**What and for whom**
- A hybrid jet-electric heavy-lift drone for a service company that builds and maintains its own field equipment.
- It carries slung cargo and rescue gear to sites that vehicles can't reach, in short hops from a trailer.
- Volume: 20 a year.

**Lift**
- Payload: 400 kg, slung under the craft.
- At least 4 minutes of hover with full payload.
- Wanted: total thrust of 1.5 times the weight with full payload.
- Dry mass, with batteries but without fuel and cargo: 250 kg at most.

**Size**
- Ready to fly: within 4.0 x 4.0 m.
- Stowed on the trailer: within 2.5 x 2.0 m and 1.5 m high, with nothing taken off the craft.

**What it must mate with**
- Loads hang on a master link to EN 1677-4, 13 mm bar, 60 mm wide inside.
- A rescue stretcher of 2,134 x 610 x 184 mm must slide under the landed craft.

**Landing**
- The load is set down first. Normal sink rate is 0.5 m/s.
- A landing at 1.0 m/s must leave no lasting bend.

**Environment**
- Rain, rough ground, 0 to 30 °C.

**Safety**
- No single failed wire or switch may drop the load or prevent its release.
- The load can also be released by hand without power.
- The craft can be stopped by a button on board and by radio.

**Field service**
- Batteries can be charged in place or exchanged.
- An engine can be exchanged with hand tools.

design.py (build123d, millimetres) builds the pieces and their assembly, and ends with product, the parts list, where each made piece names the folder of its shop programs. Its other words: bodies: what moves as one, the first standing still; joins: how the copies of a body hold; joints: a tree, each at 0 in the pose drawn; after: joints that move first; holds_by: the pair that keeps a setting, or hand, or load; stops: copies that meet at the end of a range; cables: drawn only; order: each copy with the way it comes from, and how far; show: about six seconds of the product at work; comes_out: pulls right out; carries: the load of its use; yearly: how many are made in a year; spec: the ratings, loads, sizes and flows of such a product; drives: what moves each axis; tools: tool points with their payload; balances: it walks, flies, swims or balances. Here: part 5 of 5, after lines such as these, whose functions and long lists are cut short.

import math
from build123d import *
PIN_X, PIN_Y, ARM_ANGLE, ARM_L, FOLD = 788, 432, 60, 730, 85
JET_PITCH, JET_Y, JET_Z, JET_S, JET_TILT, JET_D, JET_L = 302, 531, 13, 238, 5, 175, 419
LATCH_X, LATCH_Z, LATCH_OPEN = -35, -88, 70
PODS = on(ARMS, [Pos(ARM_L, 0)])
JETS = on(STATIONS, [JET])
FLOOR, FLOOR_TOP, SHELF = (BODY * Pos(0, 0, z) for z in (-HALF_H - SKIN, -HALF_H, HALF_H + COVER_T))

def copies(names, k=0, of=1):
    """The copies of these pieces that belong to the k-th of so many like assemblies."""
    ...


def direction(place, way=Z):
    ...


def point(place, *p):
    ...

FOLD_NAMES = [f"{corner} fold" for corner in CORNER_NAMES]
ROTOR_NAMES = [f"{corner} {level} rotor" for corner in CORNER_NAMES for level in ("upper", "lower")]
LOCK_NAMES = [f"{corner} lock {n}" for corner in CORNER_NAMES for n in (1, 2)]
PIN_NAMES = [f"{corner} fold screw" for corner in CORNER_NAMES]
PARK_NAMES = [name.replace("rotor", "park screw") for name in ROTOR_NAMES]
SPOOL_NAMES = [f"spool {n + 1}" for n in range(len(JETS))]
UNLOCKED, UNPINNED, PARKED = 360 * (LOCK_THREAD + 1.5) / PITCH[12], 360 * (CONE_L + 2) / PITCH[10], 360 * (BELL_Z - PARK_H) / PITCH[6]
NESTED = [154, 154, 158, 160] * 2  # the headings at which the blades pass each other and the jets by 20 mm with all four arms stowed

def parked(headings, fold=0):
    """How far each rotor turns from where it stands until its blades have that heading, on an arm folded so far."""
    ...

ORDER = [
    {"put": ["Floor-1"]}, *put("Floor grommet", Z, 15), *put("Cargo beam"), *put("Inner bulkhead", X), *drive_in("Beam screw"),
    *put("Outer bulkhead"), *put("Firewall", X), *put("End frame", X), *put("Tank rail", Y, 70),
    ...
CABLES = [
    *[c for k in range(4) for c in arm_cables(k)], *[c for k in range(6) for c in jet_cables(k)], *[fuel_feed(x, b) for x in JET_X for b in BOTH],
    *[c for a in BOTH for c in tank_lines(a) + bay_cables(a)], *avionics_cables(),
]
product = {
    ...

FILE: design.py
    "drives": [
        # 0.222 N m/A gives 35 N m at 158 A and 42 at 190 A; a hover with full load and all jets takes 34 N m. The full speed needs 93 V, that is, charged packs
        *[{"joint": name, "by": [f"Stator core-{k + 1}", f"Magnet ring-{k + 1}"], "rated": 35, "peak": 42, "speed": 3600 * 6} for k, name in enumerate(ROTOR_NAMES)],
        # A spool is driven by the gas from its guide vanes, and all of that torque goes to its own impeller
        *[{"joint": name, "by": [f"Jet guide vanes-{k + 1}", f"Jet spool-{k + 1}"], "rated": 15, "peak": 18, "speed": 80000 * 6} for k, name in enumerate(SPOOL_NAMES)],
        # The release's latch holds the load beam, and its actuator only trips it: the ratings are what the latch holds
        {"joint": "cargo latch", "by": ["Cargo release-1", "Load beam-1"], "rated": 220, "peak": 440, "speed": 70, "brake": True},
    ],
    "tools": [{"on": "Load beam-1", "at": point(FLOOR, 0, 0, LATCH_Z), "payload_kg": 400}],
    "carries": [{"on": ["Load beam-1"], "newtons": 3924}],
    # Rails
    #   100 V (88.8 V nominal), 190 A each: eight strings of two packs, each through its own 200 A fuse and pre-charging contactor to one motor controller, 35 mm2 silicone
    #   28 V, 30 A: a front and a rear turbine converter, joined by their diodes; either runs all six pump units, 3 A each and 10 A to start, one at a time, each behind its own fuse,
    #     and both bay fans, 1.3 A each, which run while a master switch is on, in flight and on charge
    #   12 V, 8 A, twice: a front and a rear avionics converter, each with its own bus on the hub board and its own 5 V, 2 A regulator for the flight controller
    #   each converter hangs on a string of its own, ahead of the motor's fuse, through a 15 A branch fuse; the two master switches cut all four, and so everything
    #   charging: a socket on each flank, 10 A to the switched charge port of each of that bay's eight packs; or the packs are changed through the hatches
    # Loads and sensors; each 12 V lead has its own fuse on the hub board
    #   rotor motors: three phase leads from their controller, which feeds its own fan and has its own throttle wire through the arm; no encoder or brake
    #   turbojets: harness (starter, igniter, speed pickup, thermocouple) and fuel line from their pump unit, which has its own throttle wire
    #   two CAN lines, each looped through four controllers, three pump units and one bay's pack monitors and terminated at both ends, carry reports only
    #   contactor coils, fuel valves and tank valves: each by its own two diodes and fuse from both armed rails, which share no part; each rail hangs on its own bus and stop loop
    #   a stop loop: fuse, a pole of the stop button, a pole of the arming key, and the two relays of its own stop receiver, which drop on a stop command or when it is dead,
    #     but not on a lost link. The contacts carry the coils' current themselves, with no capacitor behind them. The flight controller reads each loop after button,
    #     key and relays, and refuses to start until it has seen each of them open
    #   cargo release: two coils, either of which trips it, each with 12 V, 2 A from its own armed rail through an arming switch and a firing switch in series;
    #     the flight controller works these by two pins, and reads each coil's return. With the key off or a stop given it opens only by its hand lever
    #   lock switches and level senders: inputs of the flight controller, through the hub board; radio: from both buses, by a fuse and a diode each
    #   satellite receivers, height sensor and radio: a lead each to the flight controller's own ports; camera: supply and video by its lead to the radio
    #   radio and stop receivers: a coaxial lead each to an antenna under the belly
    # Fuel: in by a dry-break coupling under each tank, which vents from its top, overboard; out by its pickup, valve and 12 x 8 line to the header tank and its filter;
    #   from there a 6 x 4 line, valve and pump to each jet, 1.8 l/min at full thrust
    "cables": CABLES,
    "order": ORDER,
    "show": [
        {"move": {name: 1080 for name in ROTOR_NAMES + SPOOL_NAMES}, "seconds": 1.5, "steady": True},
        {"move": {**{name: 1800 for name in ROTOR_NAMES + SPOOL_NAMES}, "cargo latch": LATCH_OPEN}, "seconds": 1, "steady": True},
        {"move": {**{name: 2160 + angle for name, angle in zip(ROTOR_NAMES, parked(NESTED))}, "cargo latch": 0}, "seconds": 1},
        {"move": {**{name: UNLOCKED for name in LOCK_NAMES}, **{name: UNPINNED for name in PIN_NAMES}}, "seconds": 0.5},
        {"move": {**{name: FOLD for name in FOLD_NAMES}, **{name: 2160 + angle for name, angle in zip(ROTOR_NAMES, parked(NESTED, FOLD))}}, "seconds": 2},
        {"move": {**{name: 0 for name in PIN_NAMES}, **{name: PARKED for name in PARK_NAMES}}, "seconds": 0.5},
    ],
    "spec": {"grams": 215000, "volts": 100, "hot": {name: 700 for name in copies("Jet nozzle")},
             "loads": [{"on": "Pod-1", "newtons": 1210, "way": [0, 0, 1], "at": point(PODS[0], 0, 0, 0)},
                       {"on": "Jet case-2", "newtons": 492, "way": direction(JETS[1]), "at": point(JETS[1], 0, 0, JET_S)}]},
}
